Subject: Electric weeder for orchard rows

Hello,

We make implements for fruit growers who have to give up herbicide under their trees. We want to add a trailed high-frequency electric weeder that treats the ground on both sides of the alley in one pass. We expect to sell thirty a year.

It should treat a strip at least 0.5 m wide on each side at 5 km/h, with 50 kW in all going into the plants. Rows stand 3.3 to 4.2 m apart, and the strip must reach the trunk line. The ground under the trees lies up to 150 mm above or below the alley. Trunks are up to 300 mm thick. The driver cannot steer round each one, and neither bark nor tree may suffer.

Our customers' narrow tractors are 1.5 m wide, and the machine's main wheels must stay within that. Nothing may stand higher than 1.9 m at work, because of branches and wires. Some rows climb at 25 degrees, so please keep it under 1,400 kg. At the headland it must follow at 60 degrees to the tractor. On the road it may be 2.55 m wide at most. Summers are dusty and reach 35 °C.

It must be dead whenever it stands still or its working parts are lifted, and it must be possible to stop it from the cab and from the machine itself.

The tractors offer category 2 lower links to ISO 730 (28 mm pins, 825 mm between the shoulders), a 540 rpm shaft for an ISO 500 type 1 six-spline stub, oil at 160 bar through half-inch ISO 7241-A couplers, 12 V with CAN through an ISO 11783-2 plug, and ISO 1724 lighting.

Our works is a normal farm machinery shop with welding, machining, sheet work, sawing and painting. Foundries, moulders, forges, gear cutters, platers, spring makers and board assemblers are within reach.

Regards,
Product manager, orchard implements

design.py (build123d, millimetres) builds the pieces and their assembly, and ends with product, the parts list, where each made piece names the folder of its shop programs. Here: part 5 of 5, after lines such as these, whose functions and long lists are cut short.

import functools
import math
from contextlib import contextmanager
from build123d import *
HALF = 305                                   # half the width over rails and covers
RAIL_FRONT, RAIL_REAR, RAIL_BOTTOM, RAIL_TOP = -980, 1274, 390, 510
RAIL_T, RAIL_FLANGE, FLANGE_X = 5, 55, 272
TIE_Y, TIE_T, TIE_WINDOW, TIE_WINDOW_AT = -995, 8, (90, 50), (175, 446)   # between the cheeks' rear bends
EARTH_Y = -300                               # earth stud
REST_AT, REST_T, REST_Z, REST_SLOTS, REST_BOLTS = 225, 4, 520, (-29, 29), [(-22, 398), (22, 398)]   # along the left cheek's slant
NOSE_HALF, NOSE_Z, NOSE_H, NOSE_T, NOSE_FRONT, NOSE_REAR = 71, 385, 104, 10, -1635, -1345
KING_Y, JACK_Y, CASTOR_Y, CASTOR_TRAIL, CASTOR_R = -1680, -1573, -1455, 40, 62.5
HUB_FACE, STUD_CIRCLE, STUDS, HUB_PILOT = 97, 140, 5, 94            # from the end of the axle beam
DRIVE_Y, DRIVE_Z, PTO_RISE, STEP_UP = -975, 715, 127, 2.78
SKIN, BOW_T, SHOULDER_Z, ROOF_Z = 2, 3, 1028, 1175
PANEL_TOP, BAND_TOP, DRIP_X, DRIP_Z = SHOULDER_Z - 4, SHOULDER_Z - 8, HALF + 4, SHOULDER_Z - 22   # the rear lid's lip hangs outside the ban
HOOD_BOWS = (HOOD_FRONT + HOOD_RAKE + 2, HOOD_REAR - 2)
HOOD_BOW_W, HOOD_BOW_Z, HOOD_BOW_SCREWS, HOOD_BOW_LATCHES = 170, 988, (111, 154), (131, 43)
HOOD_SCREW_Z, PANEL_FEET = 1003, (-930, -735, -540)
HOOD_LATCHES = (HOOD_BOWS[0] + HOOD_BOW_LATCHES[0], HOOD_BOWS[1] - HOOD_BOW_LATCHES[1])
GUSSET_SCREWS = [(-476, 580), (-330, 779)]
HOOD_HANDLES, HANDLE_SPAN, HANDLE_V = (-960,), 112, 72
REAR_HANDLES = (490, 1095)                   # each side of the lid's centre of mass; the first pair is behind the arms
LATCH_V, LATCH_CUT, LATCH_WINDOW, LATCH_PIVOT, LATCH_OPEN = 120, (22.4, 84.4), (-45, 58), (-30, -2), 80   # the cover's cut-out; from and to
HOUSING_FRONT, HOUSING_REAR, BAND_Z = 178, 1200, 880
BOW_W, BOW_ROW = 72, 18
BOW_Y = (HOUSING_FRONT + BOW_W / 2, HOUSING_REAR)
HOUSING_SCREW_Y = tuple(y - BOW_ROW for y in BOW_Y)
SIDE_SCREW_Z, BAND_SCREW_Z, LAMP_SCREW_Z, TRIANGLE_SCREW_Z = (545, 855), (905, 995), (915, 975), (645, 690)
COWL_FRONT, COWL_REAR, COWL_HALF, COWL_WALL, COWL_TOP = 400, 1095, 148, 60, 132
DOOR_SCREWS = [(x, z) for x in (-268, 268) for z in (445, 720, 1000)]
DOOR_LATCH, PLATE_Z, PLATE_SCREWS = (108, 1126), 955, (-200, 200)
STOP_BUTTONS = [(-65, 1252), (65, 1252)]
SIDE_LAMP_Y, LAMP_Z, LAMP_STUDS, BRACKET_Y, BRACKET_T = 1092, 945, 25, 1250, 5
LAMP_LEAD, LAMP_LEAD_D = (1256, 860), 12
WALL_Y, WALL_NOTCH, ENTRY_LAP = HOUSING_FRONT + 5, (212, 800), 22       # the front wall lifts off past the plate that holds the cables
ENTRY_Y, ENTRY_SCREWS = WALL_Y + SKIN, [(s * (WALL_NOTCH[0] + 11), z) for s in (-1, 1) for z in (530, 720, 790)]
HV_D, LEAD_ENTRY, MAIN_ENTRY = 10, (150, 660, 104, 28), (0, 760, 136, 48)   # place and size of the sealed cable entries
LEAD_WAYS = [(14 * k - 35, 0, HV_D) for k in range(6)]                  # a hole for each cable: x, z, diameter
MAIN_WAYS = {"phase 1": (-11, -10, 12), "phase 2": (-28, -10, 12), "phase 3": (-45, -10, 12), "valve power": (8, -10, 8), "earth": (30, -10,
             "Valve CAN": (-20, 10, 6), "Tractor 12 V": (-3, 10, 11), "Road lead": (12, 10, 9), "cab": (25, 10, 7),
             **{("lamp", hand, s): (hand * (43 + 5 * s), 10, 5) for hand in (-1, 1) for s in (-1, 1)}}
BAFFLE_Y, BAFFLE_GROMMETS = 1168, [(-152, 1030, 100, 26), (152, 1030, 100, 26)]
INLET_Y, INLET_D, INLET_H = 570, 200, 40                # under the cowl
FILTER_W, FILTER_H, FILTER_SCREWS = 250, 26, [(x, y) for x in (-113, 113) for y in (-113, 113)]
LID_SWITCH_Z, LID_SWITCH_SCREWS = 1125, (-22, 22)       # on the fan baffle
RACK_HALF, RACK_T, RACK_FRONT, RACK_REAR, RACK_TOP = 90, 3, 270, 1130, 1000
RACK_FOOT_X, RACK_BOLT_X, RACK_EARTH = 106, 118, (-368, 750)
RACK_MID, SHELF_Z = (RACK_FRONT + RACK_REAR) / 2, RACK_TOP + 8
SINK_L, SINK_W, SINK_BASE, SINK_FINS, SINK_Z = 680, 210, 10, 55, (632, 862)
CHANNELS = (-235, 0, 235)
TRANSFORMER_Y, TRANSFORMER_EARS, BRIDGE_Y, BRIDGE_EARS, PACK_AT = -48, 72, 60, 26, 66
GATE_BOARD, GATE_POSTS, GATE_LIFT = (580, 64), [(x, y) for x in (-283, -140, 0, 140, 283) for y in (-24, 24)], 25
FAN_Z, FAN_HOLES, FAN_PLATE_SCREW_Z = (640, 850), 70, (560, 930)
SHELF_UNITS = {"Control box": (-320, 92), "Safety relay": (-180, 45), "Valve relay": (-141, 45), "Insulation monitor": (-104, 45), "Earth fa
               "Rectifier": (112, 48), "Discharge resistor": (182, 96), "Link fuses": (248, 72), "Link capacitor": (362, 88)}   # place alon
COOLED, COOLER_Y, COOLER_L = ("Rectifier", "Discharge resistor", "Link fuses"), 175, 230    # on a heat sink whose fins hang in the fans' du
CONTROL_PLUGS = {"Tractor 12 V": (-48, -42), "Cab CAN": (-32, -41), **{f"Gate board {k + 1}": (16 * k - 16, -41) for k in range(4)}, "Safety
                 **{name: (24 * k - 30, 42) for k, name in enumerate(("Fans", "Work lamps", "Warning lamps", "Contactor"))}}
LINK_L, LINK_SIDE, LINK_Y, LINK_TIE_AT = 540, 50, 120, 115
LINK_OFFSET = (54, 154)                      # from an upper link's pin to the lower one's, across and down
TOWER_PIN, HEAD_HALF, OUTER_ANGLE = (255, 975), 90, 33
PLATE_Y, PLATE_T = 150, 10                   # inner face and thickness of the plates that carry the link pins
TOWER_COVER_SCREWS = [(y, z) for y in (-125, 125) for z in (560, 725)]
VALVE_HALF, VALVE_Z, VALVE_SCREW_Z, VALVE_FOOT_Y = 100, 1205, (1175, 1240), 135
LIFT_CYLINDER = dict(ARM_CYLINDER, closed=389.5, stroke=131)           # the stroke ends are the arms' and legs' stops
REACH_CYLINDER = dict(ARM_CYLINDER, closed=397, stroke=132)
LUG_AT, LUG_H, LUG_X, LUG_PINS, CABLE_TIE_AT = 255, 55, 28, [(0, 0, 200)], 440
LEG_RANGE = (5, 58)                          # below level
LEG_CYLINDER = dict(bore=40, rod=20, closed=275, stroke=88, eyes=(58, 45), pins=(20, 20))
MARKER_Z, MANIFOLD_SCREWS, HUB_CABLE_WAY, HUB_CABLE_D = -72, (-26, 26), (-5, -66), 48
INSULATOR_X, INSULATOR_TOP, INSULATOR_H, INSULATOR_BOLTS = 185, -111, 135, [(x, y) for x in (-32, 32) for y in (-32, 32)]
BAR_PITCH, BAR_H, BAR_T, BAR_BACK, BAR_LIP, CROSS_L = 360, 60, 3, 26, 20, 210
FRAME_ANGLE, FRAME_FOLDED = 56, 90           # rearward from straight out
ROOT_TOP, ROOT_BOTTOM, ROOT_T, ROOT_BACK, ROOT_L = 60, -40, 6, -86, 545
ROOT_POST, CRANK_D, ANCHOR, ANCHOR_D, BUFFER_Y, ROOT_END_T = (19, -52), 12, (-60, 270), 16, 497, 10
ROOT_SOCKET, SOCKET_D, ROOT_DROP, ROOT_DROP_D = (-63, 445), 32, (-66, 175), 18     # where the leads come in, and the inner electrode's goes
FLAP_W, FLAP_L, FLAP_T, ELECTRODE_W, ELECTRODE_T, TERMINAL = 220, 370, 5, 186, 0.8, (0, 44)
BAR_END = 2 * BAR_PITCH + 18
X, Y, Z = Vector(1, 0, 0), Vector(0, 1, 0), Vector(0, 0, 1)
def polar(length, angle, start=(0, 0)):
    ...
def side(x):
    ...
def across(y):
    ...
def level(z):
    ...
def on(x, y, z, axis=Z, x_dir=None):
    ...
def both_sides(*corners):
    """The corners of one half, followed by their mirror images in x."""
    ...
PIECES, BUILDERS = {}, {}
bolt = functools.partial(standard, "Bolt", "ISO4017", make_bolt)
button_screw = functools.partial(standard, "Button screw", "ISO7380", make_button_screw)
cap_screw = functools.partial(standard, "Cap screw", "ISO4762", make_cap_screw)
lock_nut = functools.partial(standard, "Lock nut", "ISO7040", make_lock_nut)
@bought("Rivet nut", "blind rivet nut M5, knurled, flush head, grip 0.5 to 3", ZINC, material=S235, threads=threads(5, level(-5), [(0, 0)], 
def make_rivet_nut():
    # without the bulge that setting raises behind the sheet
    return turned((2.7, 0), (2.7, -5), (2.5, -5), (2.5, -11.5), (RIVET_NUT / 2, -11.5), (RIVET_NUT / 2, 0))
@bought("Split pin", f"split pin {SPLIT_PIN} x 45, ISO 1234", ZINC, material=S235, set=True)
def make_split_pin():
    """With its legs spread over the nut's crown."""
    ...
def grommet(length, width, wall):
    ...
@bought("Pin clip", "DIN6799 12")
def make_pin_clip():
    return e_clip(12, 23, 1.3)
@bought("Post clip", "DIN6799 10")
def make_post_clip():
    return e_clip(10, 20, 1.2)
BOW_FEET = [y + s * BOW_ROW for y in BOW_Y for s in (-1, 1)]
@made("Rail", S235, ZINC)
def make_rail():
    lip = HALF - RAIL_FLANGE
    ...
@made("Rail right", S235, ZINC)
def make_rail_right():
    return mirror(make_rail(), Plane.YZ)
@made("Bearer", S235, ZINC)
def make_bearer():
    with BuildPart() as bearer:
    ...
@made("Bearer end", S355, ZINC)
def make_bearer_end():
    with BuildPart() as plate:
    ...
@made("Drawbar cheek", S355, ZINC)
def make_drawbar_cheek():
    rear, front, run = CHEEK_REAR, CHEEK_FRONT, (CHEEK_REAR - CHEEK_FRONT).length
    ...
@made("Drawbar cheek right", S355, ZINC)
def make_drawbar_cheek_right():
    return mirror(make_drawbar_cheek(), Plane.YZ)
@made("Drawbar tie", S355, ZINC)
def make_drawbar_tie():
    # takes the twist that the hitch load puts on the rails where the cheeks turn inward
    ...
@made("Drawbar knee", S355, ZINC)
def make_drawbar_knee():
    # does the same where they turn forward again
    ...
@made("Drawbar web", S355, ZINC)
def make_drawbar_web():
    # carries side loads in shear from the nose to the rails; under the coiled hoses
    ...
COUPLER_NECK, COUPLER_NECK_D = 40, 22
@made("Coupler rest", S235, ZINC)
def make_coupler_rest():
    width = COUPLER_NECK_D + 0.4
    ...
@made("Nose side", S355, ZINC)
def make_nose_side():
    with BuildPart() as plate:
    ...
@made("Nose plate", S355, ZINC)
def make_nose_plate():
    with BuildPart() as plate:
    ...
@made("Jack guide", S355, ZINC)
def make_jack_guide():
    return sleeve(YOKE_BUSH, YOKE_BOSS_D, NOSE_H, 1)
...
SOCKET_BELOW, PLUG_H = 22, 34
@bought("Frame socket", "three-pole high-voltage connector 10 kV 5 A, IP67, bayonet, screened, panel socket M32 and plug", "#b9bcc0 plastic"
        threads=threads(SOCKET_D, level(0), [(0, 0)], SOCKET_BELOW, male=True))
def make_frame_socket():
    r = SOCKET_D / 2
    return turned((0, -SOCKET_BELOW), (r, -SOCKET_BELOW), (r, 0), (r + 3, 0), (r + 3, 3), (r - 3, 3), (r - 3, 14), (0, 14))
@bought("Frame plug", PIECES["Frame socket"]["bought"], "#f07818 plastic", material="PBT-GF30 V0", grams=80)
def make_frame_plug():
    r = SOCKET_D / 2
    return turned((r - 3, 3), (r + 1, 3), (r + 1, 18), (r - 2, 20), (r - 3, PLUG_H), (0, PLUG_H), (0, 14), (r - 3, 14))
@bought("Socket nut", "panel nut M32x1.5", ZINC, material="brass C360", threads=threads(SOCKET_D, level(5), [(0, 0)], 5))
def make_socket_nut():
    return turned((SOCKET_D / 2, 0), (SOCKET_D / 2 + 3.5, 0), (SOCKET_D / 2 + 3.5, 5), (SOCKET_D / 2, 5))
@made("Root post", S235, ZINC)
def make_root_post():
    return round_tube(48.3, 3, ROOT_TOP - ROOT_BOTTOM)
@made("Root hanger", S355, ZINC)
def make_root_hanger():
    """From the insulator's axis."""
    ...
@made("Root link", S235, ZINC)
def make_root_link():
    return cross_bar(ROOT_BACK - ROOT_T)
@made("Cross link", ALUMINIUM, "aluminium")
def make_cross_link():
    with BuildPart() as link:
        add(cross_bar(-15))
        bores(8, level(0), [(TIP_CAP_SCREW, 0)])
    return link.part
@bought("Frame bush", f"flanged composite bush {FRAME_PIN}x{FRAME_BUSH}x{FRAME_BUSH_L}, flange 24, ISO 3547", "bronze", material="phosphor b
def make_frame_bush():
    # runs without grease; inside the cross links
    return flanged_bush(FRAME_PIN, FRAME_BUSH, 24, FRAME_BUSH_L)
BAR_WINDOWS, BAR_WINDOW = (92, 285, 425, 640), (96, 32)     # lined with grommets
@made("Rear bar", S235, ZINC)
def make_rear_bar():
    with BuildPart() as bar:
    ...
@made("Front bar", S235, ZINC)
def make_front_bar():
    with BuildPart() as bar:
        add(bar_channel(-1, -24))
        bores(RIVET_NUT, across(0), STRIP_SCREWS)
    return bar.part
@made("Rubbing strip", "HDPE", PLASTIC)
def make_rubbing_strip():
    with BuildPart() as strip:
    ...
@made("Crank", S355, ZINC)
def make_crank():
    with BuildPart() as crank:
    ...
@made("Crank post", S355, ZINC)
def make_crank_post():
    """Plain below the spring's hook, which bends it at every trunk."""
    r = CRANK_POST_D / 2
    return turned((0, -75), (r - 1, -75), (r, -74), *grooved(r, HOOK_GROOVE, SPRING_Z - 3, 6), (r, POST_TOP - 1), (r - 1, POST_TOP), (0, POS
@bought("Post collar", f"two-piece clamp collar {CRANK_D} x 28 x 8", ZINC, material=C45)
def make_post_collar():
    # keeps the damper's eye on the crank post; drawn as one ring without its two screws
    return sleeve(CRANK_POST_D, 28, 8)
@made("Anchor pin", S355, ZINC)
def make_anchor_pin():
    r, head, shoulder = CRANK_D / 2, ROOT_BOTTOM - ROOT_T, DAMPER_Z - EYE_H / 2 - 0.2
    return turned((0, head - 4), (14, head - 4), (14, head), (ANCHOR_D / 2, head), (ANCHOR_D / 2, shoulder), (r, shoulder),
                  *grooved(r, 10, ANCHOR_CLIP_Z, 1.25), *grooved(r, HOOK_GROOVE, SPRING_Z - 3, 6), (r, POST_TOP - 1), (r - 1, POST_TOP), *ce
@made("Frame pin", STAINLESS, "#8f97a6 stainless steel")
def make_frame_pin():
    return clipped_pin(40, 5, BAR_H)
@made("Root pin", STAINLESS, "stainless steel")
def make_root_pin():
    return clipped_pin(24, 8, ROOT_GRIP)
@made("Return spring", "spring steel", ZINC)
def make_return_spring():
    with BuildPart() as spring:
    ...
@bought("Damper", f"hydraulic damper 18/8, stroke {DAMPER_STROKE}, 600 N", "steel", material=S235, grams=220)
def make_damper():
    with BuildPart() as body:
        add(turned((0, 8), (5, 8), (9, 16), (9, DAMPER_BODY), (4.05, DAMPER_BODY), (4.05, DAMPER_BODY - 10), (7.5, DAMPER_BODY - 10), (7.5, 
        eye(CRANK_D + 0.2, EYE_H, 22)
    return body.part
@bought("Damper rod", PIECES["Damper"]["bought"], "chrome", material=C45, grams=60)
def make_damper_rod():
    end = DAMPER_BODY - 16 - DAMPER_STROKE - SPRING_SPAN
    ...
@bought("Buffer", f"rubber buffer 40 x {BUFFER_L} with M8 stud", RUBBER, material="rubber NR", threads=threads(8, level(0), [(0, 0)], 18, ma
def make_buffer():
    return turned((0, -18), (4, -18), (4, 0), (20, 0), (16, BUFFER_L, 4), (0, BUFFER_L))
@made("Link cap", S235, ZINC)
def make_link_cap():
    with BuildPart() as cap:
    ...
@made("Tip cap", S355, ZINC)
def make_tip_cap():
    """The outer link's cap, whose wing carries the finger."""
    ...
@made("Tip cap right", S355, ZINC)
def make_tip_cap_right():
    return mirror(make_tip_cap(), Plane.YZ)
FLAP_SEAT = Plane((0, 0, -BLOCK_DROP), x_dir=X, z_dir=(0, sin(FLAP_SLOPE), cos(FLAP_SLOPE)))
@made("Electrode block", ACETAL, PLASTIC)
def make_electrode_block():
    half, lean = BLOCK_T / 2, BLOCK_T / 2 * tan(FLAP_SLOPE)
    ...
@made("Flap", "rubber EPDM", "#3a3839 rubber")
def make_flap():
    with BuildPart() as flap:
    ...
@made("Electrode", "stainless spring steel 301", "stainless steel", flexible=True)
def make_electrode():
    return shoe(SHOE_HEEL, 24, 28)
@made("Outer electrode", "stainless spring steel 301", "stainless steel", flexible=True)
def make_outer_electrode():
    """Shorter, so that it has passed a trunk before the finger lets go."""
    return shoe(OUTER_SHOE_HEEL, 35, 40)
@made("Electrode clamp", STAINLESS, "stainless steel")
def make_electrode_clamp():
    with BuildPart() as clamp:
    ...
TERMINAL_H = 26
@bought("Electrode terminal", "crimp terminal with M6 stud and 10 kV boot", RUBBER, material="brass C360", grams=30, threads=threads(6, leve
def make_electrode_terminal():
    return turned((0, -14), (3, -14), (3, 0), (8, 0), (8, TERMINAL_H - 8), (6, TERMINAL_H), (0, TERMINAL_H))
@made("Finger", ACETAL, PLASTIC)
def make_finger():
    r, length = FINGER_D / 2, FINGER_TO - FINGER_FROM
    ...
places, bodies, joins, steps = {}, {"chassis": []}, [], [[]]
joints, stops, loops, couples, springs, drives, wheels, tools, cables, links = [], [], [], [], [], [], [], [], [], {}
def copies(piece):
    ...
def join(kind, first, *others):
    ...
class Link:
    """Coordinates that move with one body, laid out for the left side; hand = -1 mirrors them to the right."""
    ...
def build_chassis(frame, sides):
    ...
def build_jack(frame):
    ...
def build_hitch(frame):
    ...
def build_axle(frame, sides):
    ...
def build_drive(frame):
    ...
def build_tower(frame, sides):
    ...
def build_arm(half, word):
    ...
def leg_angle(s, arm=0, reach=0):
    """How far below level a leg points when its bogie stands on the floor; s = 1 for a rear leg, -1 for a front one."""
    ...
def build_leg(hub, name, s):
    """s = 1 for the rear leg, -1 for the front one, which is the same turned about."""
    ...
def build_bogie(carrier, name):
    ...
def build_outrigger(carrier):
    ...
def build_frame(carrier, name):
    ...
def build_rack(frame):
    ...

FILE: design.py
def fit_latch(seat, cover):
    """It hooks in pawl first, and is swung down until its barbs catch."""
    lever = seat.at(body=f"latch {len(places.get('Latch', ())) + 1}")
    pair = [seat.add("Latch"), lever.add("Latch lever")]
    seat.step(pair, Y, 12, [Z * 40], turn=dict(at=seat.point(0, -LATCH_L / 2), axis=seat.way(X) * seat.hand, angle=60))
    join("snap", pair[0], cover)
    lever.at(Pos(0, *LATCH_PIVOT)).hinge(seat, X, range=[0, LATCH_OPEN], holds_by=pair)


def fit_lid(frame, sides, lid, bows, handles, latch_y, cowl=False):
    with frame.group("lid", Z, 200):
        sheet = frame.put(lid)
        if cowl:
            roof, inlet = frame.at(level(ROOF_Z)), frame.at(on(0, INLET_Y, ROOF_Z - SKIN, -Z, X))
            collar = roof.put("Inlet collar", Pos(0, INLET_Y, INLET_H / 2 - SKIN), travel=20)
            hood = roof.put("Cowl")
            join("weld", sheet, collar, hood)
            for y, way in ((COWL_FRONT + 4, -Y), (COWL_REAR - 4, Y)):
                join("weld", roof.put("Cowl end", across(y), way=way, travel=20), hood, sheet)
            inlet.rivet_nuts(sheet, level(0), FILTER_SCREWS)
            inlet.put("Inlet filter")
            inlet.screw(cap_screw(5, 40), level(FILTER_H), FILTER_SCREWS, 50)
        for half in sides:
            slope = half.at(facet())
            slope.put("Handle", *[Pos(y, HANDLE_V) for y in handles], travel=30)
            slope.put(button_screw(6, 12), *[on(y, v, -SKIN, -Z) for y, v in handle_screws(handles)], travel=30)
    join("rests", sheet, *bows)
    for half in sides:
        for y in latch_y:
            fit_latch(half.at(Location(facet()) * Pos(y, LATCH_V)), sheet)


def build_hood(frame, sides):
    for half in sides:
        half.put("Tower cover", side(HALF - SKIN / 2), travel=40)
        half.screw(button_screw(5, 8), side(HALF), TOWER_COVER_SCREWS, 15)
        half.put("Hood side", way=X, travel=70)
        half.screw(bolt(5, 10), level(RAIL_TOP + SKIN), [(FLANGE_X, y) for y in PANEL_FEET])
        half.screw(button_screw(5, 8), side(HALF), GUSSET_SCREWS, 15)
    for y, turn in zip(HOOD_BOWS, (0, 180)):
        end = frame.at(Pos(0, y) * Rot(0, 0, turn))
        with end.group("hood bow", Z, 200):
            wall = end.put("Hood bulkhead", across(BULKHEAD_IN))
            bow = end.put("Hood bow")
            join("weld", wall, bow)
            if not turn:
                face = BULKHEAD_IN - BOW_T / 2
                bar = end.put("Hood bar", Pos(0, face, HOOD_BAR_Z), way=-Y)
                rest = end.put("Hose rest", on(HOSE_REST_X, face, HOOD_BAR_Z + 2.5, X, Y), way=-Y)
                join("weld", bar, wall, rest)
                join("weld", wall, rest, end.put("Hood stay", way=Y))
            for half in sides:
                half.rivet_nuts(bow, side(HALF - SKIN), [screw for screw in HOOD_SCREWS if abs(screw[0] - y) < HOOD_BOW_W])
    frame.screw(bolt(8, 16), on(0, HOOD_BOWS[0], STAY_Z + BOW_T), STAY_SCREWS, 240)
    for half in sides:
        half.screw(button_screw(5, 16), side(HALF), HOOD_SCREWS, 20)
    fit_lid(frame, sides, "Hood lid", ("Hood bow-1", "Hood bow-2"), HOOD_HANDLES, HOOD_LATCHES)


def build_bows(frame, sides):
    for y, piece, wall_y, way in zip(BOW_Y, ("Housing wall", "Fan baffle"), (WALL_Y, BAFFLE_Y), (Z, Y)):
        with frame.group("bow", way, 720):
            bow = frame.put("Bow", Pos(0, y))
            wall = frame.put(piece, across(wall_y), travel=20)
            join("weld", bow, wall)
            if y == HOUSING_REAR:
                for x, z, length, width in BAFFLE_GROMMETS:
                    frame.screw(grommet(length, width, SKIN), across(wall_y), [(x, z)])
                switch = frame.at(Location(across(wall_y - SKIN / 2)) * Pos(0, LID_SWITCH_Z))
                switch.rivet_nuts(wall, level(0), [(x, 0) for x in LID_SWITCH_SCREWS])
                switch.put("Lid switch")
                switch.screw(cap_screw(5, 16), level(4), [(x, 0) for x in LID_SWITCH_SCREWS])
            else:
                frame.rivet_nuts(wall, on(0, wall_y + SKIN / 2, 0, Y, -X), ENTRY_SCREWS)
                frame.put("Entry plate", across(ENTRY_Y), way=Y)
                frame.screw(button_screw(5, 12), on(0, ENTRY_Y + SKIN / 2, 0, Y, -X), ENTRY_SCREWS)
                frame.screw("Lead entry", across(ENTRY_Y), both_sides(LEAD_ENTRY[:2]))
                frame.screw("Main entry", across(ENTRY_Y), [MAIN_ENTRY[:2]])
            brackets = [(y + BOW_ROW, z) for z in LAMP_SCREW_Z + TRIANGLE_SCREW_Z if y == HOUSING_REAR]
            for half in sides:
                half.rivet_nuts(bow, side(HALF - SKIN), [(y - BOW_ROW, z) for z in SIDE_SCREW_Z + BAND_SCREW_Z] + brackets)

def build_housing(frame, sides):
    build_bows(frame, sides)
    for half in sides:
        half.screw(bolt(5, 10), level(RAIL_TOP + BOW_T), [(FLANGE_X, y) for y in BOW_FEET], 30, [Y * 90, X * 200])
        with half.group("side", X, 30):
            panel = half.put("Housing side", side(HALF - SKIN / 2))
            join("glue", panel, *half.put("Panel seal", *[Pos(HALF - SKIN - SEAL_W / 2, SEAL_Y, z) for z in (RAIL_TOP - PANEL_SQUEEZE + SEAL_W / 2, BAND_Z)], way=-X))
        with half.group("band", X, 30):
            join("glue", half.put("Housing band", side(HALF - SKIN / 2)), half.put("Lid seal", Pos(HALF, SEAL_Y, BAND_TOP), way=-X))
            half.put("Side lamp", on(HALF, SIDE_LAMP_Y, LAMP_Z, X, Y))
            half.put(button_screw(5, 12), *[on(HALF - SKIN, y, z, -X) for y, z in SIDE_LAMP_SCREWS], travel=30)
        half.screw(button_screw(5, 16), side(HALF), [(y, z) for y in HOUSING_SCREW_Y for z in SIDE_SCREW_Z + BAND_SCREW_Z], 20)
    with frame.group("tail", Y, 100):
        skin, plate = frame.put("Tail frame"), frame.put("Tail plate", across(RAIL_REAR - BOW_T / 2), way=Y)
        join("weld", skin, plate)
        frame.rivet_nuts(plate, on(0, RAIL_REAR, 0, Y, -X), DOOR_SCREWS)
        frame.screw("Stop button", level(ROOF_Z), STOP_BUTTONS, 70)
        frame.put("Button nut", *[on(x, y, ROOF_Z - SKIN, -Z) for x, y in STOP_BUTTONS], travel=55)
    for half in sides:
        half.screw(grommet(LAMP_LEAD_D, LAMP_LEAD_D, SKIN), side(HALF - SKIN / 2), [LAMP_LEAD])
        for bracket, screw_z in (("Lamp bracket", LAMP_SCREW_Z), ("Triangle bracket", TRIANGLE_SCREW_Z)):
            seat = half.at(level(sum(screw_z) / 2))
            with seat.group("bracket", X, 50):
                angle = seat.put(bracket)
                if bracket == "Lamp bracket":
                    join("weld", angle, seat.put("Lamp guard", on(HALF + 14, BRACKET_Y - BRACKET_T - GUARD_ROD / 2, 0, -Y, X)))
                    seat.put("Tail lamp", on(TAIL_LAMP_X, BRACKET_Y, 0, Y, X))
                    seat.screw(button_screw(5, 16), across(BRACKET_Y - BRACKET_T), TAIL_LAMP_SCREWS)
                else:
                    seat.put("Triangle", on(TRIANGLE_X, BRACKET_Y, 0, Y, -X))
                    seat.screw(button_screw(5, 12), across(BRACKET_Y - BRACKET_T), TRIANGLE_SCREWS)
            half.screw(button_screw(5, 20), side(HALF + BRACKET_T), [(HOUSING_REAR + BOW_ROW, z) for z in screw_z], 25)
    door = frame.at(on(0, RAIL_REAR + SKIN, 0, Y, -X))
    with door.group("door", Z, 50):
        leaf = door.put("Tail door", level(-SKIN / 2))
        door.put("Number plate", Pos(0, PLATE_Z))
        door.screw(button_screw(5, 12), level(3), [(x, PLATE_Z) for x in PLATE_SCREWS])
        door.put(lock_nut(5), *[on(x, PLATE_Z, -SKIN, -Z) for x in PLATE_SCREWS], travel=20)
    door.screw(button_screw(5, 16), level(0), DOOR_SCREWS)
    for seat in DOOR_SEATS:
        fit_latch(door.at(seat), leaf)
    fit_lid(frame, sides, "Housing lid", ("Bow-1", "Bow-2"), REAR_HANDLES, HOUSING_SCREW_Y, cowl=True)


def build_machine():
    frame = Link("chassis")
    sides = [frame, Link(frame.body, hand=-1)]
    build_chassis(frame, sides)
    build_axle(frame, sides)
    build_jack(frame)
    build_hitch(frame)
    build_drive(frame)
    build_tower(frame, sides)
    for half, word in zip(sides, ("left", "right")):
        hub = build_arm(half, word)
        for s, end in ((-1, "front"), (1, "rear")):
            carrier = build_leg(hub, f"{word} {end}", s)
            build_outrigger(carrier)
            build_bogie(carrier, f"{word} {end}")
            build_frame(carrier, f"{word} {end}")
    build_rack(frame)
    build_hood(frame, sides)
    build_housing(frame, sides)
    lay_cables(frame, sides)


# ---------------------------------------------------------------- cables and hoses
ORANGE, HOSE, GREY, RED, EARTH, VIOLET = "#f07818 rubber", "#2b2b2e rubber", "#5c5f64 rubber", "#b8231c rubber", "#8fb321 rubber", "#7a5a86 rubber"
HV_LANE, HV_PITCH, HOSE_D, GUARD_LANES = 45, 11, 11, (-17, -5, 7)
PLUGS = {"Control plug": (-215, -1290, 525), "Lighting plug": (-240, -1225, 545), "Cab plug": (-208, -1400, 550)}
COIL, JACK_COUPLER = (0, -1352, 458), (205, -1218, 482)


# Ties hold the cables to the arms' links and the rack as on the legs; those are not drawn
def lay(d, finish, *spots):
    """A cable through spots; where a spot gives no direction, it runs on smoothly."""
    points = [point for _, point, _ in spots]
    chords = [(b - a).normalized() for a, b in zip(points, points[1:])]
    ways = [way or (a + b).normalized() for (_, _, way), a, b in zip(spots, chords[:1] + chords, chords + chords[-1:])]
    cables.append({"d": d, "finish": finish, "through": [[body, point, way] for (body, point, _), way in zip(spots, ways)]})


def up_the_arm(half, word, s, y, dx, dz):
    """From inside the tower, between the links and over the head tube, out through the hub's end."""
    inner = half.at(Pos(TOWER_PIN[0] + LINK_OFFSET[0] / 2, s * y), f"{word} inner upper link")
    head, outer, hub = (links[f"{word} {name}"] for name in ("head", "outer upper link", "hub"))
    way_x, way_z = HUB_CABLE_WAY[0] + dx, HUB_CABLE_WAY[1] + dz
    return [half.spot(272, s * y, 830), inner.spot(0, 0, 960, Z), inner.spot(0, 0, 1370, Z), head.spot(-54, s * y, -42), head.spot(0, s * y, -4, X), head.spot(52, s * y, -36),
            outer.spot(115, s * y, -36, X), outer.spot(420, s * (y - 10), -36, X), hub.spot(way_x - 22, s * (y + 5), way_z + 32), hub.spot(way_x, s * PLATE_Y, way_z, Y * s)]


def socket_pole(name, k, z):
    x, y = polar(6.5, 120 * k + 90, ROOT_SOCKET)
    return links[f"{name} root"].spot(x, y, ROOT_TOP + ROOT_T + z, -Z)


def along_the_frame(name, k):
    """From the root's socket to electrode k. The outer two turn back beside the root pin, run inside the rear bar, and go round each cross link's end outside it."""
    root, bar, link = links[f"{name} root"], links[f"{name} swing"], links[f"{name} cross"][k]
    stud = link.at(Pos(CROSS_L / 2, 0) * Location(FLAP_SEAT)).spot(*TERMINAL, TERMINAL_H - FLAP_T, -Z)
    z, lane, web, inside, outside = HV_PITCH * (k - 1.5), ROOT_BACK + 8, BAR_BACK - BAR_T / 2, 8, BAR_BACK + 11
    run = [socket_pole(name, k, -SOCKET_BELOW), root.spot(lane + 4, ROOT_SOCKET[1] - 75, z, -Y), root.spot(lane, ANCHOR[1], z, -Y)]
    if not k:
        return [*run, root.spot(*ROOT_DROP, ROOT_BOTTOM - ROOT_T / 2, (0.1, -0.25, -1)), root.spot(-20, 125, -78, (1, -0.8, 0.1)), root.spot(72, 66, -48, (1, -0.4, 0)), stud]
    first, second, third, fourth = BAR_WINDOWS
    run += [root.spot(lane, 122, z, -Y), bar.spot(first - 15, web, z, (0.5, -1, 0)), bar.spot(first + 50, inside, z, X), bar.spot(second - 65, inside, z, X), bar.spot(second, web, z, (1, 0.55, 0)),
            bar.spot(BAR_PITCH - 5, outside, z, X), bar.spot(third, web, z, (1, -0.7 if k == 2 else -1.1, 0))]
    if k == 2:
        run += [bar.spot(third + 65, inside, z, X), bar.spot(fourth - 65, inside, z, X), bar.spot(fourth, web, z, (1, 0.55, 0)), bar.spot(BAR_END - 10, outside, z, X), link.spot(55, 82, -12, (1, -0.1, -0.5))]
    else:
        run += [bar.spot(third + 18, -BAR_LIP, -12, (0.15, -1, -0.35))]
    return [*run, stud]


def through_the_wall(x, z, way):
    return Link("chassis").spot(x, ENTRY_Y, z, Y * way)


def main_way(key, way=-1):
    x, z, _ = MAIN_WAYS[key]
    return through_the_wall(MAIN_ENTRY[0] + x, MAIN_ENTRY[1] + z, way)


def lay_high_voltage(half, word):
    socket = RACK_HALF + SINK_BASE + TRANSFORMER_H
    for s, end, sink_z, ways in zip((-1, 1), ("front", "rear"), SINK_Z, (LEAD_WAYS[:3], LEAD_WAYS[3:])):
        name, z = f"{word} {end}", sink_z + TRANSFORMER_Y
        root, beam, carrier = (links[f"{name} {part}"] for part in ("leg root", "leg", "carrier"))
        for k, channel in enumerate(CHANNELS):
            y, lane, step = RACK_MID + channel, socket + 42 + 14 * k, HV_PITCH * (k - 1)
            x = LEAD_ENTRY[0] + ways[k][0]
            run = [half.spot(socket, y, z, X), half.spot(lane, y - 50, z, -Y), half.spot(lane, 385, z, -Y), through_the_wall(half.hand * x, LEAD_ENTRY[1], -1), half.spot(x + 30, 30 + 60 * s + step, 700)]
            run += up_the_arm(half, word, s, HV_LANE + 14 * k, 0, step)
            run += [root.spot(20 + 8 * s, 0, HUB_CABLE_WAY[1] + step), beam.spot(43, 110, 48 + step, Y), beam.spot(43, CABLE_TIE_AT, 48 + step, Y)]
            if s < 0:
                run += [beam.spot(0, 515, 54 + step, -X), carrier.spot(172, 180, 84 + step), carrier.spot(325 + step, 170, -40)]
            else:
                run += [carrier.spot(92, -20, 56 + step), carrier.spot(120, 100 + step, -45), carrier.spot(200, 150 + step, -95), carrier.spot(300, 155, -95 + step)]
            lay(HV_D, ORANGE, *run, socket_pole(name, k, PLUG_H))
            lay(HV_D, ORANGE, *along_the_frame(name, k))
        lay(6, "white rubber", links[f"{name} root"].spot(-40, 62, ROOT_TOP + ROOT_T, (1, 1, 1)), links[f"{name} root"].spot(20, 105, 80), links[f"{name} swing"].spot(185, 0, BAR_H / 2, (1, -1, -1)))
        lay(5, GREY, *down_from_controls(half, "Warning lamps", 36 + 4 * s, ("lamp", half.hand, s)), half.spot(120, 60 + 40 * s, 745), *up_the_arm(half, word, s, HV_LANE + 40, 12, 0),
            root.spot(-8 + 16 * s, 0, HUB_CABLE_WAY[1]), beam.spot(-45, 110, 36, Y), beam.spot(-45, CABLE_TIE_AT, 36, Y), carrier.spot(70, -65 * s, 145), carrier.spot(INSULATOR_X, -20 * s, 60), carrier.spot(INSULATOR_X, 0, INSULATOR_TOP + 101, -Z))
    for k, channel in enumerate(CHANNELS):                # the secondaries' other ends are tied in pairs, front to rear, and each tie is watched
        low, high = (z + TRANSFORMER_Y for z in SINK_Z)
        x, y = socket - 42, RACK_MID + channel + 30
        lay(8, ORANGE, half.spot(x, y, low + 46, Z), half.spot(x, y, high - 46, Z))
        lay(6, ORANGE, half.spot(x + 4, y, (low + high) / 2, X), half.spot(socket + 14, y + 8, high, Z), half.spot(socket + 14, y + 8, 930, Z), terminal(half, "Earth fault monitor", 70 + 10 * k, -1, 10 * k - 10))


def lay_sensors(half, word):
    """Each cylinder's stroke sensor hangs on the valve block's CAN."""
    head = links[f"{word} head"]

    def from_the_valves(s, lane):
        return [half.spot(40, s * lane, VALVE_Z - 55, -Z), half.spot(48, s * lane, 930, -Z), half.spot(170, s * lane, 770, X)]

    def plug(cylinder):
        x, y, z = SENSOR_PLUG
        return links[f"{word} {cylinder} cylinder"].spot(x, y + 4, z - 6, Z)

    for s, end in ((-1, "front"), (1, "rear")):
        lay(5, GREY, *from_the_valves(s, 52), *up_the_arm(half, word, s, HV_LANE - 9, -12, 0), plug(f"{end} leg"))
    lay(5, GREY, *from_the_valves(-1, 12), *up_the_arm(half, word, -1, 12, 0, 0)[:2], plug("lift"))
    lay(5, GREY, *from_the_valves(1, 12), *up_the_arm(half, word, 1, HV_LANE - 15, 0, 0)[:3], head.spot(-52, 30, -102), head.spot(-14, 26, -122), head.spot(3, 16, -160), plug("reach"))


def lay_hoses(half, word):
    inner = half.at(Pos(TOWER_PIN[0] - 33, 0), f"{word} inner upper link")
    head, outer, hub, block = (links[f"{word} {name}"] for name in ("head", "outer upper link", "hub", "manifold"))
    top = VALVE_Z + VALVE_PORT_Z

    def over_the_head(x, section, s, lane):
        y = s * (LINK_Y + GUARD_LANES[lane])
        return [half.spot(x, section, top, Z), half.spot(x + 45, (section + y) / 2, top + 95 + 12 * lane), half.spot(126, y, 1180, -Z), inner.spot(-48, y, 1132, X), inner.spot(0, y, 1180, Z), inner.spot(0, y, 1535, Z),
                head.spot(-15, y, 122, X), outer.spot(10, y, 33, X), outer.spot(300, y, 33, X)]

    for k, (x, stagger) in enumerate(SECTION_PORTS):
        lift, reach = (links[f"{word} {name} cylinder"] for name in ("lift", "reach"))
        (_, out, base_port), s = cylinder_ports(**LIFT_CYLINDER)[0], 2 * k - 1
        port = cylinder_ports(**LIFT_CYLINDER)[k]         # these two pass the barrel's pivot, where its swing asks least length of them
        lay(HOSE_D, HOSE, half.spot(x, VALVE_SECTIONS[1] + stagger, top, Z), half.spot(x + 52, 14 * s - 8, top + 105 - 30 * k), half.spot(128, 16 * s, 1190, -Z), half.spot(128, 16 * s, 1090, -Z),
            *([lift.spot(-16, out + 30, base_port - 20, (0, -0.6, 1)), lift.spot(-8, out + 32, port[2] - 45, Z)] if k else []), lift.spot(*port, -Y))
        port = cylinder_ports(**REACH_CYLINDER)[k]
        lay(HOSE_D, HOSE, *over_the_head(x, VALVE_SECTIONS[2] + stagger, s, 0), outer.spot(395, s * 55, 70), outer.spot(335, s * 10, 85), *([] if k else [outer.spot(185, 0, 25)]), reach.spot(*port, -Y))
        for s, end, section in ((-1, "front", VALVE_SECTIONS[0]), (1, "rear", VALVE_SECTIONS[3])):
            (inlet, outlet), leg = (block.at(plane) for plane in manifold_ports(s, k)), links[f"{word} {end} leg cylinder"]
            lay(HOSE_D, HOSE, *over_the_head(x, section + stagger, s, k + 1), outer.spot(470, s * (34 + 14 * k), 66), hub.spot(62 + 20 * k, 16 * s, 30), inlet.spot(0, 0, FITTING_H, -Z))
            port = cylinder_ports(**LEG_CYLINDER)[k]
            lay(HOSE_D, GREY, outlet.spot(0, 0, FITTING_H, Z), hub.spot(68 + 12 * k, s * (125 + 25 * k), -15), hub.spot(48, s * 225, 62 + 14 * k), leg.spot(0, 108, port[2] - 30), leg.spot(*port, -Y))


def from_controls(half, plug, x, end):
    """From a plug of the control board out through the box's front (-1) or rear entry."""
    box = Pos(0, RACK_MID + SHELF_UNITS["Control box"][0], SHELF_Z)
    (u, v), z = CONTROL_PLUGS[plug], CONTROL_ENTRY[1]
    toward = Vector(half.hand * x - u, 50 * end - v + 20 * end).normalized()
    return [Link(half.body, box).spot(u, v, CONTROL_FLOOR + 1.6, toward + Z * 2), half.at(box).spot(x, 66 * end, z, Y * end), half.at(box).spot(x, 75 * end, z, Y * end)]


def down_from_controls(half, plug, entry, way):
    """On from the front entry, down to its way through the housing's wall."""
    x = MAIN_WAYS[way][0]
    return [*from_controls(half, plug, entry, -1), half.spot(entry, WALL_Y + 52, SHELF_Z - 10), Link(half.body).spot(x, WALL_Y + 46, 850, -Z), main_way(way)]


def terminal(half, unit, z, way, dy=0):
    """On the side of a unit on the shelf; way = 1 for a cable that leaves it."""
    y, ear = SHELF_UNITS[unit]
    return half.spot(ear - 8, RACK_MID + y + dy, SHELF_Z + SINK_BASE * (unit in COOLED) + z, X * way)


def jumper(half, d, finish, first, second, z, reach, dy=0):
    middle = RACK_MID + (SHELF_UNITS[first][0] + SHELF_UNITS[second][0]) / 2
    lay(d, finish, terminal(half, first, z, 1, -dy), half.spot(reach, middle, SHELF_Z + z + SINK_BASE * (first in COOLED or second in COOLED)), terminal(half, second, z, -1, dy))


def lay_converters(half):
    face, lift = RACK_HALF + SINK_BASE, 14
    for n, sink_z in enumerate(SINK_Z):
        z, sink = sink_z + BRIDGE_Y, links["heat sink", half.hand, sink_z]
        fed = CHANNELS[2] + PACK_AT + 20 if half.hand > 0 else CHANNELS[0] - 20
        lay(10, RED, terminal(half, "Link fuses", 48 + 14 * n, 1, 12 * n - 6), half.spot(172 + 12 * n, 1020, RACK_TOP + 20), half.spot(160, 1100, z + 45), half.spot(face + lift, 1050, z, -Y), sink.spot(fed, BRIDGE_Y, lift, X * -half.hand))
        for a, b in zip(CHANNELS, CHANNELS[1:]):
            lay(10, RED, sink.spot(a + PACK_AT + 20, BRIDGE_Y, lift), sink.spot(b - 20, BRIDGE_Y, lift))
        for x in CHANNELS:
            for y, finish in ((-10, GREY), (10, RED)):    # laminated straps, 26 long, between a bridge and its capacitor
                lay(6, finish, sink.spot(x + 20, BRIDGE_Y + y, lift), sink.spot(x + PACK_AT - 20, BRIDGE_Y + y, lift))
            lay(6, GREY, sink.spot(x + PACK_AT, BRIDGE_Y - 17, 9), sink.spot(x + PACK_AT - 20, TRANSFORMER_Y + 46, 9))
            lay(3, GREY, sink.spot(x, BRIDGE_Y, 18), sink.spot(x, BRIDGE_Y, GATE_LIFT))
        lay(6, GREY, *from_controls(half, f"Gate board {3 + n if half.hand > 0 else 2 - n}", 22 + 7 * n, -1), half.spot(90, 265 - 10 * n, SHELF_Z + 45), half.spot(165, 310, RACK_TOP - 10), half.spot(170, 385, z + 15),
            sink.spot(CHANNELS[0] - 35, BRIDGE_Y, GATE_LIFT + 1.6, -Z))


def lay_rear_services(half, fan_z):
    def along_the_shelf(plug, x, z):
        return [*from_controls(half, plug, x, 1), half.spot(x + 50, 495, SHELF_Z + z), half.spot(x + 110, 560, SHELF_Z + z + 5), half.spot(x + 120, 960, SHELF_Z + z + 5, Y)]

    lay(5, GREY, *along_the_shelf("Work lamps", 24, 62), half.spot(225, SIDE_LAMP_Y - 20, LAMP_Z + 25), half.spot(HALF - 20, SIDE_LAMP_Y, LAMP_Z, X), half.spot(HALF, SIDE_LAMP_Y, LAMP_Z, X))
    lay(6, GREY, *along_the_shelf("Tail lamps", 32, 70), half.spot(176, BAFFLE_Y, BAFFLE_GROMMETS[1][1], Y), half.spot(215, 1235, 930), half.spot(HALF - 25, *LAMP_LEAD, X), half.spot(HALF + 20, *LAMP_LEAD, X), half.spot(TAIL_LAMP_X - 20, BRACKET_Y + 20, LAMP_Z - 50, Z))
    lay(5, GREY, *along_the_shelf("Fans", 40, 78), half.spot(155, 1110, 1010), half.spot(135, RACK_REAR + 20, fan_z + 70), half.spot(80, RACK_REAR + 24, fan_z, -X))


def coil(half, layer, sixths):
    """So many sixths of a turn of a tractor lead, as they lie on the drawbar."""
    lean = half.at(Pos(*COIL) * Rot(7 + 3 * layer, 6 if round(layer) % 2 else -6, 0))
    return [lean.spot(*polar(132 + 6 * layer + 17 * (k // 6), 60 * k + 150), 30 + 26 * layer + 2.4 * k) for k in range(sixths + 1)]


def lay_tractor_leads(frame, sides):
    def under_the_hood(half, lane):
        x = 190 + 22 * lane
        return [half.spot(x - 40, -130, 470), half.spot(x, -400, 415, -Y), half.spot(x, -880, 415, -Y), half.spot(x - 26, TIE_Y, TIE_WINDOW_AT[1]), half.spot(x - 110, -1110, 474), half.spot(x - 205, -1200, 535)]

    left, right = sides
    for k, slot in enumerate(REST_SLOTS):                 # pressure and return of the valve block, parked in the rest
        y, coupler = 60 * k - 30, links["coupler rest"].at(Pos(slot, REST_Z, REST_T / 2 - COUPLER_NECK))
        lay(16, HOSE, right.spot(25, y, VALVE_Z - 55, -Z), right.spot(25, y, 900, -Z), *under_the_hood(right, k), *coil(right, k, 16), right.spot(85 + 10 * k, -1140 + 25 * k, 528),
            coupler.spot(-12 - 10 * k, -3 * k, -85), coupler.spot(0, 0, -20, Z), coupler.spot(0, 0, 0, Z))
        join("rests", coupler.put("Coupler", way=Y, travel=90), "Coupler rest-1")

    def hanging(piece, name, at):
        end = frame.at(on(*at, -Z), name)
        end.put(piece, travel=100)
        end.joint("ball", name, frame, Z, slack=True)
        return end.spot(0, 0, 0, Z)

    port = frame.at(Pos(0, JACK_Y, NOSE_Z + NOSE_H / 2 + 10) * Location(JACK_PORT)).spot(0, 0, 16, Z)
    lay(16, HOSE, port, frame.spot(135, JACK_Y + 70, 510), frame.spot(205, -1400, 545), frame.spot(120, -1235, 560), frame.spot(-10, -1190, 565), *coil(frame, 2, 15),
        frame.spot(*(Vector(JACK_COUPLER) + (-8, -55, 100))), hanging("Coupler", "jack hose end", JACK_COUPLER))
    from_the_relay = [terminal(left, "Safety relay", 25, 1), left.spot(122, 455, SHELF_Z + 25, -Y), left.spot(112, 290, SHELF_Z + 25), left.spot(40, WALL_Y + 40, 880), main_way("cab")]
    from_the_terminals = [terminal(left, "Valve relay", 17, 1), left.spot(126, 473, SHELF_Z + 16, -Y), left.spot(119, 263, SHELF_Z + 12), left.spot(77, WALL_Y + 49, 966),
                          left.spot(MAIN_WAYS["Tractor 12 V"][0], WALL_Y + 60, 850, -Z), main_way("Tractor 12 V")]
    leads = [("Tractor 12 V", GREY, from_the_terminals), ("Road lead", GREY, down_from_controls(left, "Road lead", 6, "Road lead")), ("cab", VIOLET, from_the_relay)]
    for k, ((piece, at), (way, finish, start)) in enumerate(zip(PLUGS.items(), leads)):
        lay(MAIN_WAYS[way][2], finish, *start, left.spot(60 + 14 * k, 20, 700), *under_the_hood(left, k), *coil(frame, k + 0.5, 11), frame.spot(*(Vector(at) + (60, 25, 62))), hanging(piece, piece.lower(), at))


def lay_shelf(frame, sides):
    left, right = sides
    for k in range(3):
        jumper(left, 12, HOSE, "Contactor", "Rectifier", 12 + 12 * k, 112 + 6 * k)
    for finish, z in ((RED, 16), (HOSE, 30)):
        jumper(right, 12, finish, "Rectifier", "Link capacitor", z, 140, 15)
        jumper(left, 12, finish, "Link fuses", "Link capacitor", z, 128, 15)
    jumper(right, 6, RED, "Discharge resistor", "Link fuses", 22, 112, 10)
    jumper(left, 5, GREY, "Insulation monitor", "Contactor", 60, 85)
    for half, unit, z, reach in ((left, "Valve relay", 50, 58), (right, "Insulation monitor", 40, 72), (right, "Earth fault monitor", 52, 82), (right, "Discharge resistor", 22, 200), (right, "Rectifier", 32, 190)):
        jumper(half, 5, GREY, "Safety relay", unit, z, reach)
    lay(6, GREY, *from_controls(frame, "Safety relay", 10, 1), frame.spot(10, RACK_MID + SHELF_UNITS["Safety relay"][0] - 20, SHELF_Z + CONTROL_ENTRY[1], Y))
    lay(5, GREY, *from_controls(left, "Contactor", 17, 1), left.spot(62, 500, SHELF_Z + 46), left.spot(104, 600, SHELF_Z + 50, Y), terminal(left, "Contactor", 72, -1, -30))
    lay(8, RED, *from_controls(right, "Tractor 12 V", 14, 1), right.spot(66, 505, SHELF_Z + 32), terminal(right, "Valve relay", 28, -1))
    lay(5, GREY, *from_controls(left, "Cab CAN", 0, 1), left.spot(16, 484, SHELF_Z + 27), left.spot(65, 523, SHELF_Z + 37, Y), terminal(left, "Valve relay", 26, -1))
    lay(8, RED, terminal(right, "Valve relay", 14, 1), right.spot(124, 470, SHELF_Z + 18, -Y), right.spot(112, 285, SHELF_Z + 20), frame.spot(-5, WALL_Y + 34, 860), main_way("valve power"), frame.spot(8, 70, 850), frame.spot(12, 50, VALVE_Z - 55, Z))
    lay(6, GREY, *down_from_controls(right, "Valve CAN", 14, "Valve CAN"), frame.spot(-14, 70, 860), frame.spot(-12, 55, VALVE_Z - 55, Z))
    for half, (x, y) in zip(sides, STOP_BUTTONS):         # both buttons, the lid's switch and the cab's button lie in series in each channel of the safety relay
        lay(5, GREY, terminal(half, "Safety relay", 80, 1), half.spot(112, 620, 1125), half.spot(118, 1030, 1095), half.spot(125, BAFFLE_Y, BAFFLE_GROMMETS[1][1]), half.spot(85, y - 15, 1055), half.spot(abs(x), y, ROOF_Z - 45, Z))
    lay(5, GREY, terminal(left, "Safety relay", 70, 1), left.spot(104, 620, 1115), left.spot(110, 1120, 1090), left.spot(50, BAFFLE_Y - 18, 1062), left.spot(0, BAFFLE_Y - 16, LID_SWITCH_Z - 28, Z))


def lay_cables(frame, sides):
    left, right = sides
    for half, word, fan_z in zip(sides, ("left", "right"), FAN_Z):
        lay_high_voltage(half, word)
        lay_hoses(half, word)
        lay_sensors(half, word)
        lay_converters(half)
        lay_rear_services(half, fan_z)
    lay_tractor_leads(frame, sides)
    lay_shelf(frame, sides)
    box_y, box_z = DRIVE_Y + TERMINAL_BOX[1] + 120, DRIVE_Z + TERMINAL_BOX[2]
    for k in range(3):                                    # three phases
        way, z = f"phase {k + 1}", 30 + 20 * k
        x = -MAIN_WAYS[way][0]
        lay(12, HOSE, right.spot(x, box_y, box_z - 20, Y), right.spot(x, -150, 870), main_way(way, 1), right.spot(x + 40, WALL_Y + 52, 830), right.spot(165 + 8 * k, 290, 1000),
            right.spot(170 + 8 * k, 420, SHELF_Z + z - 15, Y), right.spot(160 + 8 * k, 620, SHELF_Z + z - 12), terminal(right, "Contactor", z, -1))
    lay(9, EARTH, left.spot(125, box_y - 60, box_z - 20, X), left.spot(250, box_y - 40, 800), left.spot(228, EARTH_Y - 30, 520), left.spot(FLANGE_X, EARTH_Y, RAIL_BOTTOM + 20, (1, 0, -1)))
    stud = left.at(Pos(RACK_HALF + 13, RACK_MID + RACK_EARTH[0], RACK_EARTH[1]))
    lay(9, EARTH, left.spot(25, box_y, box_z - 20, Y), left.spot(25, -150, 870), main_way("earth", 1), left.spot(115, 245, 745), stud.spot(32, -30, 0), stud.spot(0, 0, 0, -X))
    lay(6, EARTH, terminal(left, "Earth fault monitor", 14, 1), left.spot(146, 560, SHELF_Z + 8), left.spot(190, 400, 960), stud.spot(60, 5, 40), stud.spot(0, 0, 0, -X))


def working_show():
    words, arm, reach, fold = ("left", "right"), 40, 20, FRAME_FOLDED - FRAME_ANGLE

    def legs(angle):
        return {f"{word} {end} leg": round(leg_angle(s) - angle(s), 1) for word in words for s, end in ((-1, "front"), (1, "rear"))}

    def swing(end, angle):
        return {f"{word} {end} swing": angle for word in words}

    return [{"move": legs(lambda s: LEG_RANGE[0] + 3), "seconds": 1},
            {"move": {f"{word} {name}": angle for word in words for name, angle in (("arm", arm), ("reach", reach))}, "seconds": 1.2},
            {"move": {**legs(lambda s: leg_angle(s, arm, reach) - 0.2), "pto": 360}, "seconds": 1},
            {"move": {"roll": 500, "pto": 1080, **swing("front", fold)}, "seconds": 1, "steady": True},
            {"move": {"roll": 1000, "pto": 1800, **swing("front", 0), **swing("rear", fold)}, "seconds": 1, "steady": True},
            {"move": {"roll": 1400, "pto": 2380, **swing("rear", 0)}, "seconds": 0.8, "steady": True}]


if __name__ == "__main__":
    build_machine()
    assembly = Compound(children=[
        *copies("Rivet nut"),  # Rivet nut
        *copies("Split pin"),  # Split pin
        *copies("Pin clip"),  # Pin clip
        *copies("Post clip"),  # Post clip
        *copies("Rail"),  # Rail
        *copies("Rail right"),  # Rail right
        *copies("Bearer"),  # Bearer
        *copies("Bearer end"),  # Bearer end
        *copies("Drawbar cheek"),  # Drawbar cheek
        *copies("Drawbar cheek right"),  # Drawbar cheek right
        *copies("Drawbar tie"),  # Drawbar tie
        *copies("Drawbar knee"),  # Drawbar knee
        *copies("Drawbar web"),  # Drawbar web
        *copies("Coupler rest"),  # Coupler rest
        *copies("Nose side"),  # Nose side
        *copies("Nose plate"),  # Nose plate
        *copies("Jack guide"),  # Jack guide
        *copies("Jack"),  # Jack
        *copies("Jack ram"),  # Jack ram
        *copies("Jack foot"),  # Jack foot
        *copies("Jack post"),  # Jack post
        *copies("Earth strip"),  # Earth strip
        *copies("Castor plate"),  # Castor plate
        *copies("Castor fork"),  # Castor fork
        *copies("Castor wheel"),  # Castor wheel
        *copies("Yoke plate"),  # Yoke plate
        *copies("Yoke front web"),  # Yoke front web
        *copies("Yoke rear web"),  # Yoke rear web
        *copies("Yoke inner ear"),  # Yoke inner ear
        *copies("Yoke outer ear"),  # Yoke outer ear
        *copies("Yoke boss"),  # Yoke boss
        *copies("Yoke bush"),  # Yoke bush
        *copies("Thrust ring"),  # Thrust ring
        *copies("Hitch washer"),  # Hitch washer
        *copies("Knuckle"),  # Knuckle
        *copies("Hitch spindle"),  # Hitch spindle
        *copies("Roll peg"),  # Roll peg
        *copies("Thrust washer"),  # Thrust washer
        *copies("Castle nut"),  # Castle nut
        *copies("Lower link pin"),  # Lower link pin
        *copies("Linch pin"),  # Linch pin
        *copies("Link ball"),  # Link ball
        *copies("Axle beam"),  # Axle beam
        *copies("Axle saddle"),  # Axle saddle
        *copies("Stub axle"),  # Stub axle
        *copies("Wheel hub"),  # Wheel hub
        *copies("Inner cone"),  # Inner cone
        *copies("Inner cup"),  # Inner cup
        *copies("Outer cone"),  # Outer cone
        *copies("Outer cup"),  # Outer cup
        *copies("Hub seal"),  # Hub seal
        *copies("Hub cap"),  # Hub cap
        *copies("Rim"),  # Rim
        *copies("Tyre"),  # Tyre
        *copies("Wheel nut"),  # Wheel nut
        *copies("Nut indicator"),  # Nut indicator
        *copies("Alternator"),  # Alternator
        *copies("Alternator rotor"),  # Alternator rotor
        *copies("Gearbox"),  # Gearbox
        *copies("PTO shaft"),  # PTO shaft
        *copies("Gearbox pinion"),  # Gearbox pinion
        *copies("PTO guard"),  # PTO guard
        *copies("Coupler"),  # Coupler
        *copies("Control plug"),  # Control plug
        *copies("Cab plug"),  # Cab plug
        *copies("Lighting plug"),  # Lighting plug
        *copies("Hood side"),  # Hood side
        *copies("Hood side right"),  # Hood side right
        *copies("Hood lid"),  # Hood lid
        *copies("Hood bow"),  # Hood bow
        *copies("Hood bulkhead"),  # Hood bulkhead
        *copies("Hood bar"),  # Hood bar
        *copies("Hood stay"),  # Hood stay
        *copies("Hose rest"),  # Hose rest
        *copies("Handle"),  # Handle
        *copies("Latch"),  # Latch
        *copies("Latch lever"),  # Latch lever
        *copies("Bow"),  # Bow
        *copies("Housing wall"),  # Housing wall
        *copies("Entry plate"),  # Entry plate
        *copies("Lead entry"),  # Lead entry
        *copies("Main entry"),  # Main entry
        *copies("Fan baffle"),  # Fan baffle
        *copies("Lid switch"),  # Lid switch
        *copies("Panel seal"),  # Panel seal
        *copies("Lid seal"),  # Lid seal
        *copies("Inlet filter"),  # Inlet filter
        *copies("Housing floor"),  # Housing floor
        *copies("Housing side"),  # Housing side
        *copies("Housing band"),  # Housing band
        *copies("Housing lid"),  # Housing lid
        *copies("Inlet collar"),  # Inlet collar
        *copies("Cowl"),  # Cowl
        *copies("Cowl end"),  # Cowl end
        *copies("Tail frame"),  # Tail frame
        *copies("Tail plate"),  # Tail plate
        *copies("Tail door"),  # Tail door
        *copies("Number plate"),  # Number plate
        *copies("Stop button"),  # Stop button
        *copies("Button nut"),  # Button nut
        *copies("Lamp bracket"),  # Lamp bracket
        *copies("Triangle bracket"),  # Triangle bracket
        *copies("Lamp guard"),  # Lamp guard
        *copies("Tail lamp"),  # Tail lamp
        *copies("Side lamp"),  # Side lamp
        *copies("Triangle"),  # Triangle
        *copies("Rack wall"),  # Rack wall
        *copies("Rack shelf"),  # Rack shelf
        *copies("Fan plate"),  # Fan plate
        *copies("Fan"),  # Fan
        *copies("Rectifier sink"),  # Rectifier sink
        *copies("Heat sink"),  # Heat sink
        *copies("Transformer"),  # Transformer
        *copies("Bridge"),  # Bridge
        *copies("Bridge capacitor"),  # Bridge capacitor
        *copies("Board post"),  # Board post
        *copies("Gate board"),  # Gate board
        *copies("Control board"),  # Control board
        *copies("Control box"),  # Control box
        *copies("Control box lid"),  # Control box lid
        *copies("Safety relay"),  # Safety relay
        *copies("Valve relay"),  # Valve relay
        *copies("Insulation monitor"),  # Insulation monitor
        *copies("Earth fault monitor"),  # Earth fault monitor
        *copies("Link fuses"),  # Link fuses
        *copies("Contactor"),  # Contactor
        *copies("Rectifier"),  # Rectifier
        *copies("Link capacitor"),  # Link capacitor
        *copies("Discharge resistor"),  # Discharge resistor
        *copies("Tower plate"),  # Tower plate
        *copies("Tower side"),  # Tower side
        *copies("Tower foot"),  # Tower foot
        *copies("Tower top"),  # Tower top
        *copies("Tower cover"),  # Tower cover
        *copies("Valve bracket"),  # Valve bracket
        *copies("Valve block"),  # Valve block
        *copies("Link tube"),  # Link tube
        *copies("Link boss"),  # Link boss
        *copies("Link bush"),  # Link bush
        *copies("Link tie"),  # Link tie
        *copies("Hose guard"),  # Hose guard
        *copies("Arm pin"),  # Arm pin
        *copies("King pin"),  # King pin
        *copies("Arm pin flag"),  # Arm pin flag
        *copies("Lock bolt"),  # Lock bolt
        *copies("Lock bolt pin"),  # Lock bolt pin
        *copies("Head plate"),  # Head plate
        *copies("Head tube"),  # Head tube
        *copies("Head clamp"),  # Head clamp
        *copies("Hub end"),  # Hub end
        *copies("Hub face"),  # Hub face
        *copies("Hub ear"),  # Hub ear
        *copies("Hub manifold"),  # Hub manifold
        *copies("Side reflector"),  # Side reflector
        *copies("Arm cylinder"),  # Arm cylinder
        *copies("Arm cylinder rod"),  # Arm cylinder rod
        *copies("Reach cylinder"),  # Reach cylinder
        *copies("Reach cylinder rod"),  # Reach cylinder rod
        *copies("Leg cylinder"),  # Leg cylinder
        *copies("Leg cylinder rod"),  # Leg cylinder rod
        *copies("Leg beam"),  # Leg beam
        *copies("Beam cover"),  # Beam cover
        *copies("Leg boss"),  # Leg boss
        *copies("Rod boss"),  # Rod boss
        *copies("Lever boss"),  # Lever boss
        *copies("Leg bush"),  # Leg bush
        *copies("Cylinder lug"),  # Cylinder lug
        *copies("Cable tie"),  # Cable tie
        *copies("Lever"),  # Lever
        *copies("Leg rod"),  # Leg rod
        *copies("Strap"),  # Strap
        *copies("Strap pin"),  # Strap pin
        *copies("Leg pin"),  # Leg pin
        *copies("Leg pin flag"),  # Leg pin flag
        *copies("Carrier side"),  # Carrier side
        *copies("Carrier web"),  # Carrier web
        *copies("Carrier brow"),  # Carrier brow
        *copies("Carrier base"),  # Carrier base
        *copies("Foot plate"),  # Foot plate
        *copies("Foot gusset"),  # Foot gusset
        *copies("Foot cheek"),  # Foot cheek
        *copies("Foot outer cheek"),  # Foot outer cheek
        *copies("Bogie pin"),  # Bogie pin
        *copies("Bogie beam"),  # Bogie beam
        *copies("Bogie boss"),  # Bogie boss
        *copies("Guide axle"),  # Guide axle
        *copies("Guide washer"),  # Guide washer
        *copies("Guide wheel"),  # Guide wheel
        *copies("Guide wheel sleeve"),  # Guide wheel sleeve
        *copies("Outrigger flange"),  # Outrigger flange
        *copies("Outrigger disc"),  # Outrigger disc
        *copies("Outrigger rib"),  # Outrigger rib
        *copies("Insulator"),  # Insulator
        *copies("Insulator skirt"),  # Insulator skirt
        *copies("Warning lamp"),  # Warning lamp
        *copies("Root top"),  # Root top
        *copies("Root bottom"),  # Root bottom
        *copies("Root back"),  # Root back
        *copies("Root bulkhead"),  # Root bulkhead
        *copies("Root end"),  # Root end
        *copies("Road lug"),  # Road lug
        *copies("Road bolt"),  # Road bolt
        *copies("Road bolt pin"),  # Road bolt pin
        *copies("Frame socket"),  # Frame socket
        *copies("Frame plug"),  # Frame plug
        *copies("Socket nut"),  # Socket nut
        *copies("Root post"),  # Root post
        *copies("Root hanger"),  # Root hanger
        *copies("Root link"),  # Root link
        *copies("Cross link"),  # Cross link
        *copies("Frame bush"),  # Frame bush
        *copies("Rear bar"),  # Rear bar
        *copies("Front bar"),  # Front bar
        *copies("Rubbing strip"),  # Rubbing strip
        *copies("Crank"),  # Crank
        *copies("Crank post"),  # Crank post
        *copies("Post collar"),  # Post collar
        *copies("Anchor pin"),  # Anchor pin
        *copies("Frame pin"),  # Frame pin
        *copies("Root pin"),  # Root pin
        *copies("Return spring"),  # Return spring
        *copies("Damper"),  # Damper
        *copies("Damper rod"),  # Damper rod
        *copies("Buffer"),  # Buffer
        *copies("Link cap"),  # Link cap
        *copies("Tip cap"),  # Tip cap
        *copies("Tip cap right"),  # Tip cap right
        *copies("Electrode block"),  # Electrode block
        *copies("Flap"),  # Flap
        *copies("Electrode"),  # Electrode
        *copies("Outer electrode"),  # Outer electrode
        *copies("Electrode clamp"),  # Electrode clamp
        *copies("Electrode terminal"),  # Electrode terminal
        *copies("Finger"),  # Finger
        *copies("Bolt M12x20"),  # Bolt M12x20
        *copies("Bolt M8x20"),  # Bolt M8x20
        *copies("Lock nut M8"),  # Lock nut M8
        *copies("Grommet 90x50x8"),  # Grommet 90x50x8
        *copies("Bolt M12x30"),  # Bolt M12x30
        *copies("Lock nut M12"),  # Lock nut M12
        *copies("Bolt M10x16"),  # Bolt M10x16
        *copies("Bolt M8x16"),  # Bolt M8x16
        *copies("Bolt M16x30"),  # Bolt M16x30
        *copies("Bolt M12x25"),  # Bolt M12x25
        *copies("Bolt M10x30"),  # Bolt M10x30
        *copies("Lock nut M10"),  # Lock nut M10
        *copies("Bolt M8x12"),  # Bolt M8x12
        *copies("Bolt M5x16"),  # Bolt M5x16
        *copies("Button screw M5x8"),  # Button screw M5x8
        *copies("Grommet 48x10"),  # Grommet 48x10
        *copies("Cap screw M6x50"),  # Cap screw M6x50
        *copies("Button screw M5x16"),  # Button screw M5x16
        *copies("Bolt M6x14"),  # Bolt M6x14
        *copies("Bolt M10x25"),  # Bolt M10x25
        *copies("Bolt M10x20"),  # Bolt M10x20
        *copies("Lock nut M20"),  # Lock nut M20
        *copies("Grommet 96x32x3"),  # Grommet 96x32x3
        *copies("Grommet 18x6"),  # Grommet 18x6
        *copies("Button screw M6x25"),  # Button screw M6x25
        *copies("Lock nut M6"),  # Lock nut M6
        *copies("Button screw M8x70"),  # Button screw M8x70
        *copies("Button screw M8x20"),  # Button screw M8x20
        *copies("Button screw M6x20"),  # Button screw M6x20
        *copies("Button screw M5x20"),  # Button screw M5x20
        *copies("Cap screw M5x12"),  # Cap screw M5x12
        *copies("Cap screw M3x8"),  # Cap screw M3x8
        *copies("Cap screw M5x25"),  # Cap screw M5x25
        *copies("Cap screw M5x50"),  # Cap screw M5x50
        *copies("Cap screw M5x20"),  # Cap screw M5x20
        *copies("Cap screw M5x16"),  # Cap screw M5x16

        *copies("Grommet 110x28x3"),  # Grommet 110x28x3
        *copies("Cap screw M4x12"),  # Cap screw M4x12
        *copies("Bolt M5x10"),  # Bolt M5x10
        *copies("Button screw M6x12"),  # Button screw M6x12
        *copies("Button screw M5x12"),  # Button screw M5x12
        *copies("Grommet 100x26x2"),  # Grommet 100x26x2
        *copies("Grommet 12x2"),  # Grommet 12x2
        *copies("Lock nut M5"),  # Lock nut M5
        *copies("Cap screw M5x40"),  # Cap screw M5x40
    ])

    product = {
        "name": "Trailed electric weeder for orchards",
        "yearly": 30,
        "pieces": {name: PIECES[name] for name in places},
        "bodies": bodies,
        "joins": joins,
        "joints": joints,
        "stops": stops,
        "loops": loops,
        "couples": couples,
        "springs": springs,
        "drives": drives,
        "tools": tools,
        "rolls": {"along": [0, -1, 0], "wheels": wheels},
        # Supply rails:
        # 400 V three-phase, 108 A, from the alternator: three 35 mm2 leads to the fused contactor, on to the rectifier. Its star point floats under the
        #   insulation monitor; two 16 mm2 earth leads tie its frame to studs on the rail and the rack.
        # 560 V DC, 107 A, from the link capacitor to the link fuses: behind each pair of 32 A fuses a 2 x 4 mm2 lead of 27 A to the three bridges of a heat sink;
        #   one lead to the discharge resistor (60 V in 3.4 s). Each bridge has 5 uF on 26 mm straps (15 nH: 14 V of overshoot), and 2.2 uF in series with its transformer.
        # 5 kV, 20 kHz, 1 A from each of twelve transformers: a screened orange lead to its frame's plug, and on from the socket to its electrode's terminal. The screens
        #   are earthed at the rack and end in the plug, clear of the frame. A front and a rear channel run in antiphase with their other ends tied; both shoes ride
        #   on the soil, which closes the circuit. Each bridge has its driver on a gate board, and all four boards take one 20 kHz clock from the control board.
        #   A lead that reaches its screen or the chassis shifts that pair's tie by 5 kV, which trips the earth fault monitor; the earth strip holds the chassis to the soil.
        # 12 V, 26 A at most, in 2 x 6 mm2, and CAN from the tractor to the terminals of the valve relay's base; from there a 2 x 2.5 mm2 link of 14.5 A and the CAN pair
        #   go on to the control board. Behind its 20 A fuse: two fans (2.5 A each), two work lamps, four warning lamps, the valve block's
        #   electronics with the eight stroke sensors, and behind a 5 A fuse the safety relay, the monitors and all that the relay's 6 A contacts feed: four gate boards,
        #   the contactor's coil and the valve relay's, 2.2 A at 14.4 V. The eight solenoids (11.5 A) have the valve relay's 40 A contact and 15 A fuse.
        #   The board passes the road lead on to the tail lamps.
        # The two stop buttons, the cab's button, the lid's switch, both monitors and the rectifier's thermal switch open the safety relay, which drops the contactor,
        #   the gate boards and the valves, and closes the discharge relay; it is reset from the cab. The control board closes the contactor only while the tractor
        #   reports forward speed, and runs a frame's bridges only while the stroke sensors show both legs of that side down.
        # Oil, 160 bar, from the tractor: two hoses to the valve block and two from each section to its cylinder; a third hose to the jack.
        "cables": cables,
        "order": steps[0],
        "show": working_show(),
        "spec": {
            "grams": 1200000,
            "volts": 12,                                  # what it takes from the tractor; it makes its own 400 V
            "loads": [{"on": f"Lower link pin-{k}", "newtons": 2500, "way": [0, -1, 0]} for k in (1, 2)],   # the tractor's pull up a 25 degree slope
            "mates": [["Rim-1", f"PCD {STUD_CIRCLE}"]],
        },
    }
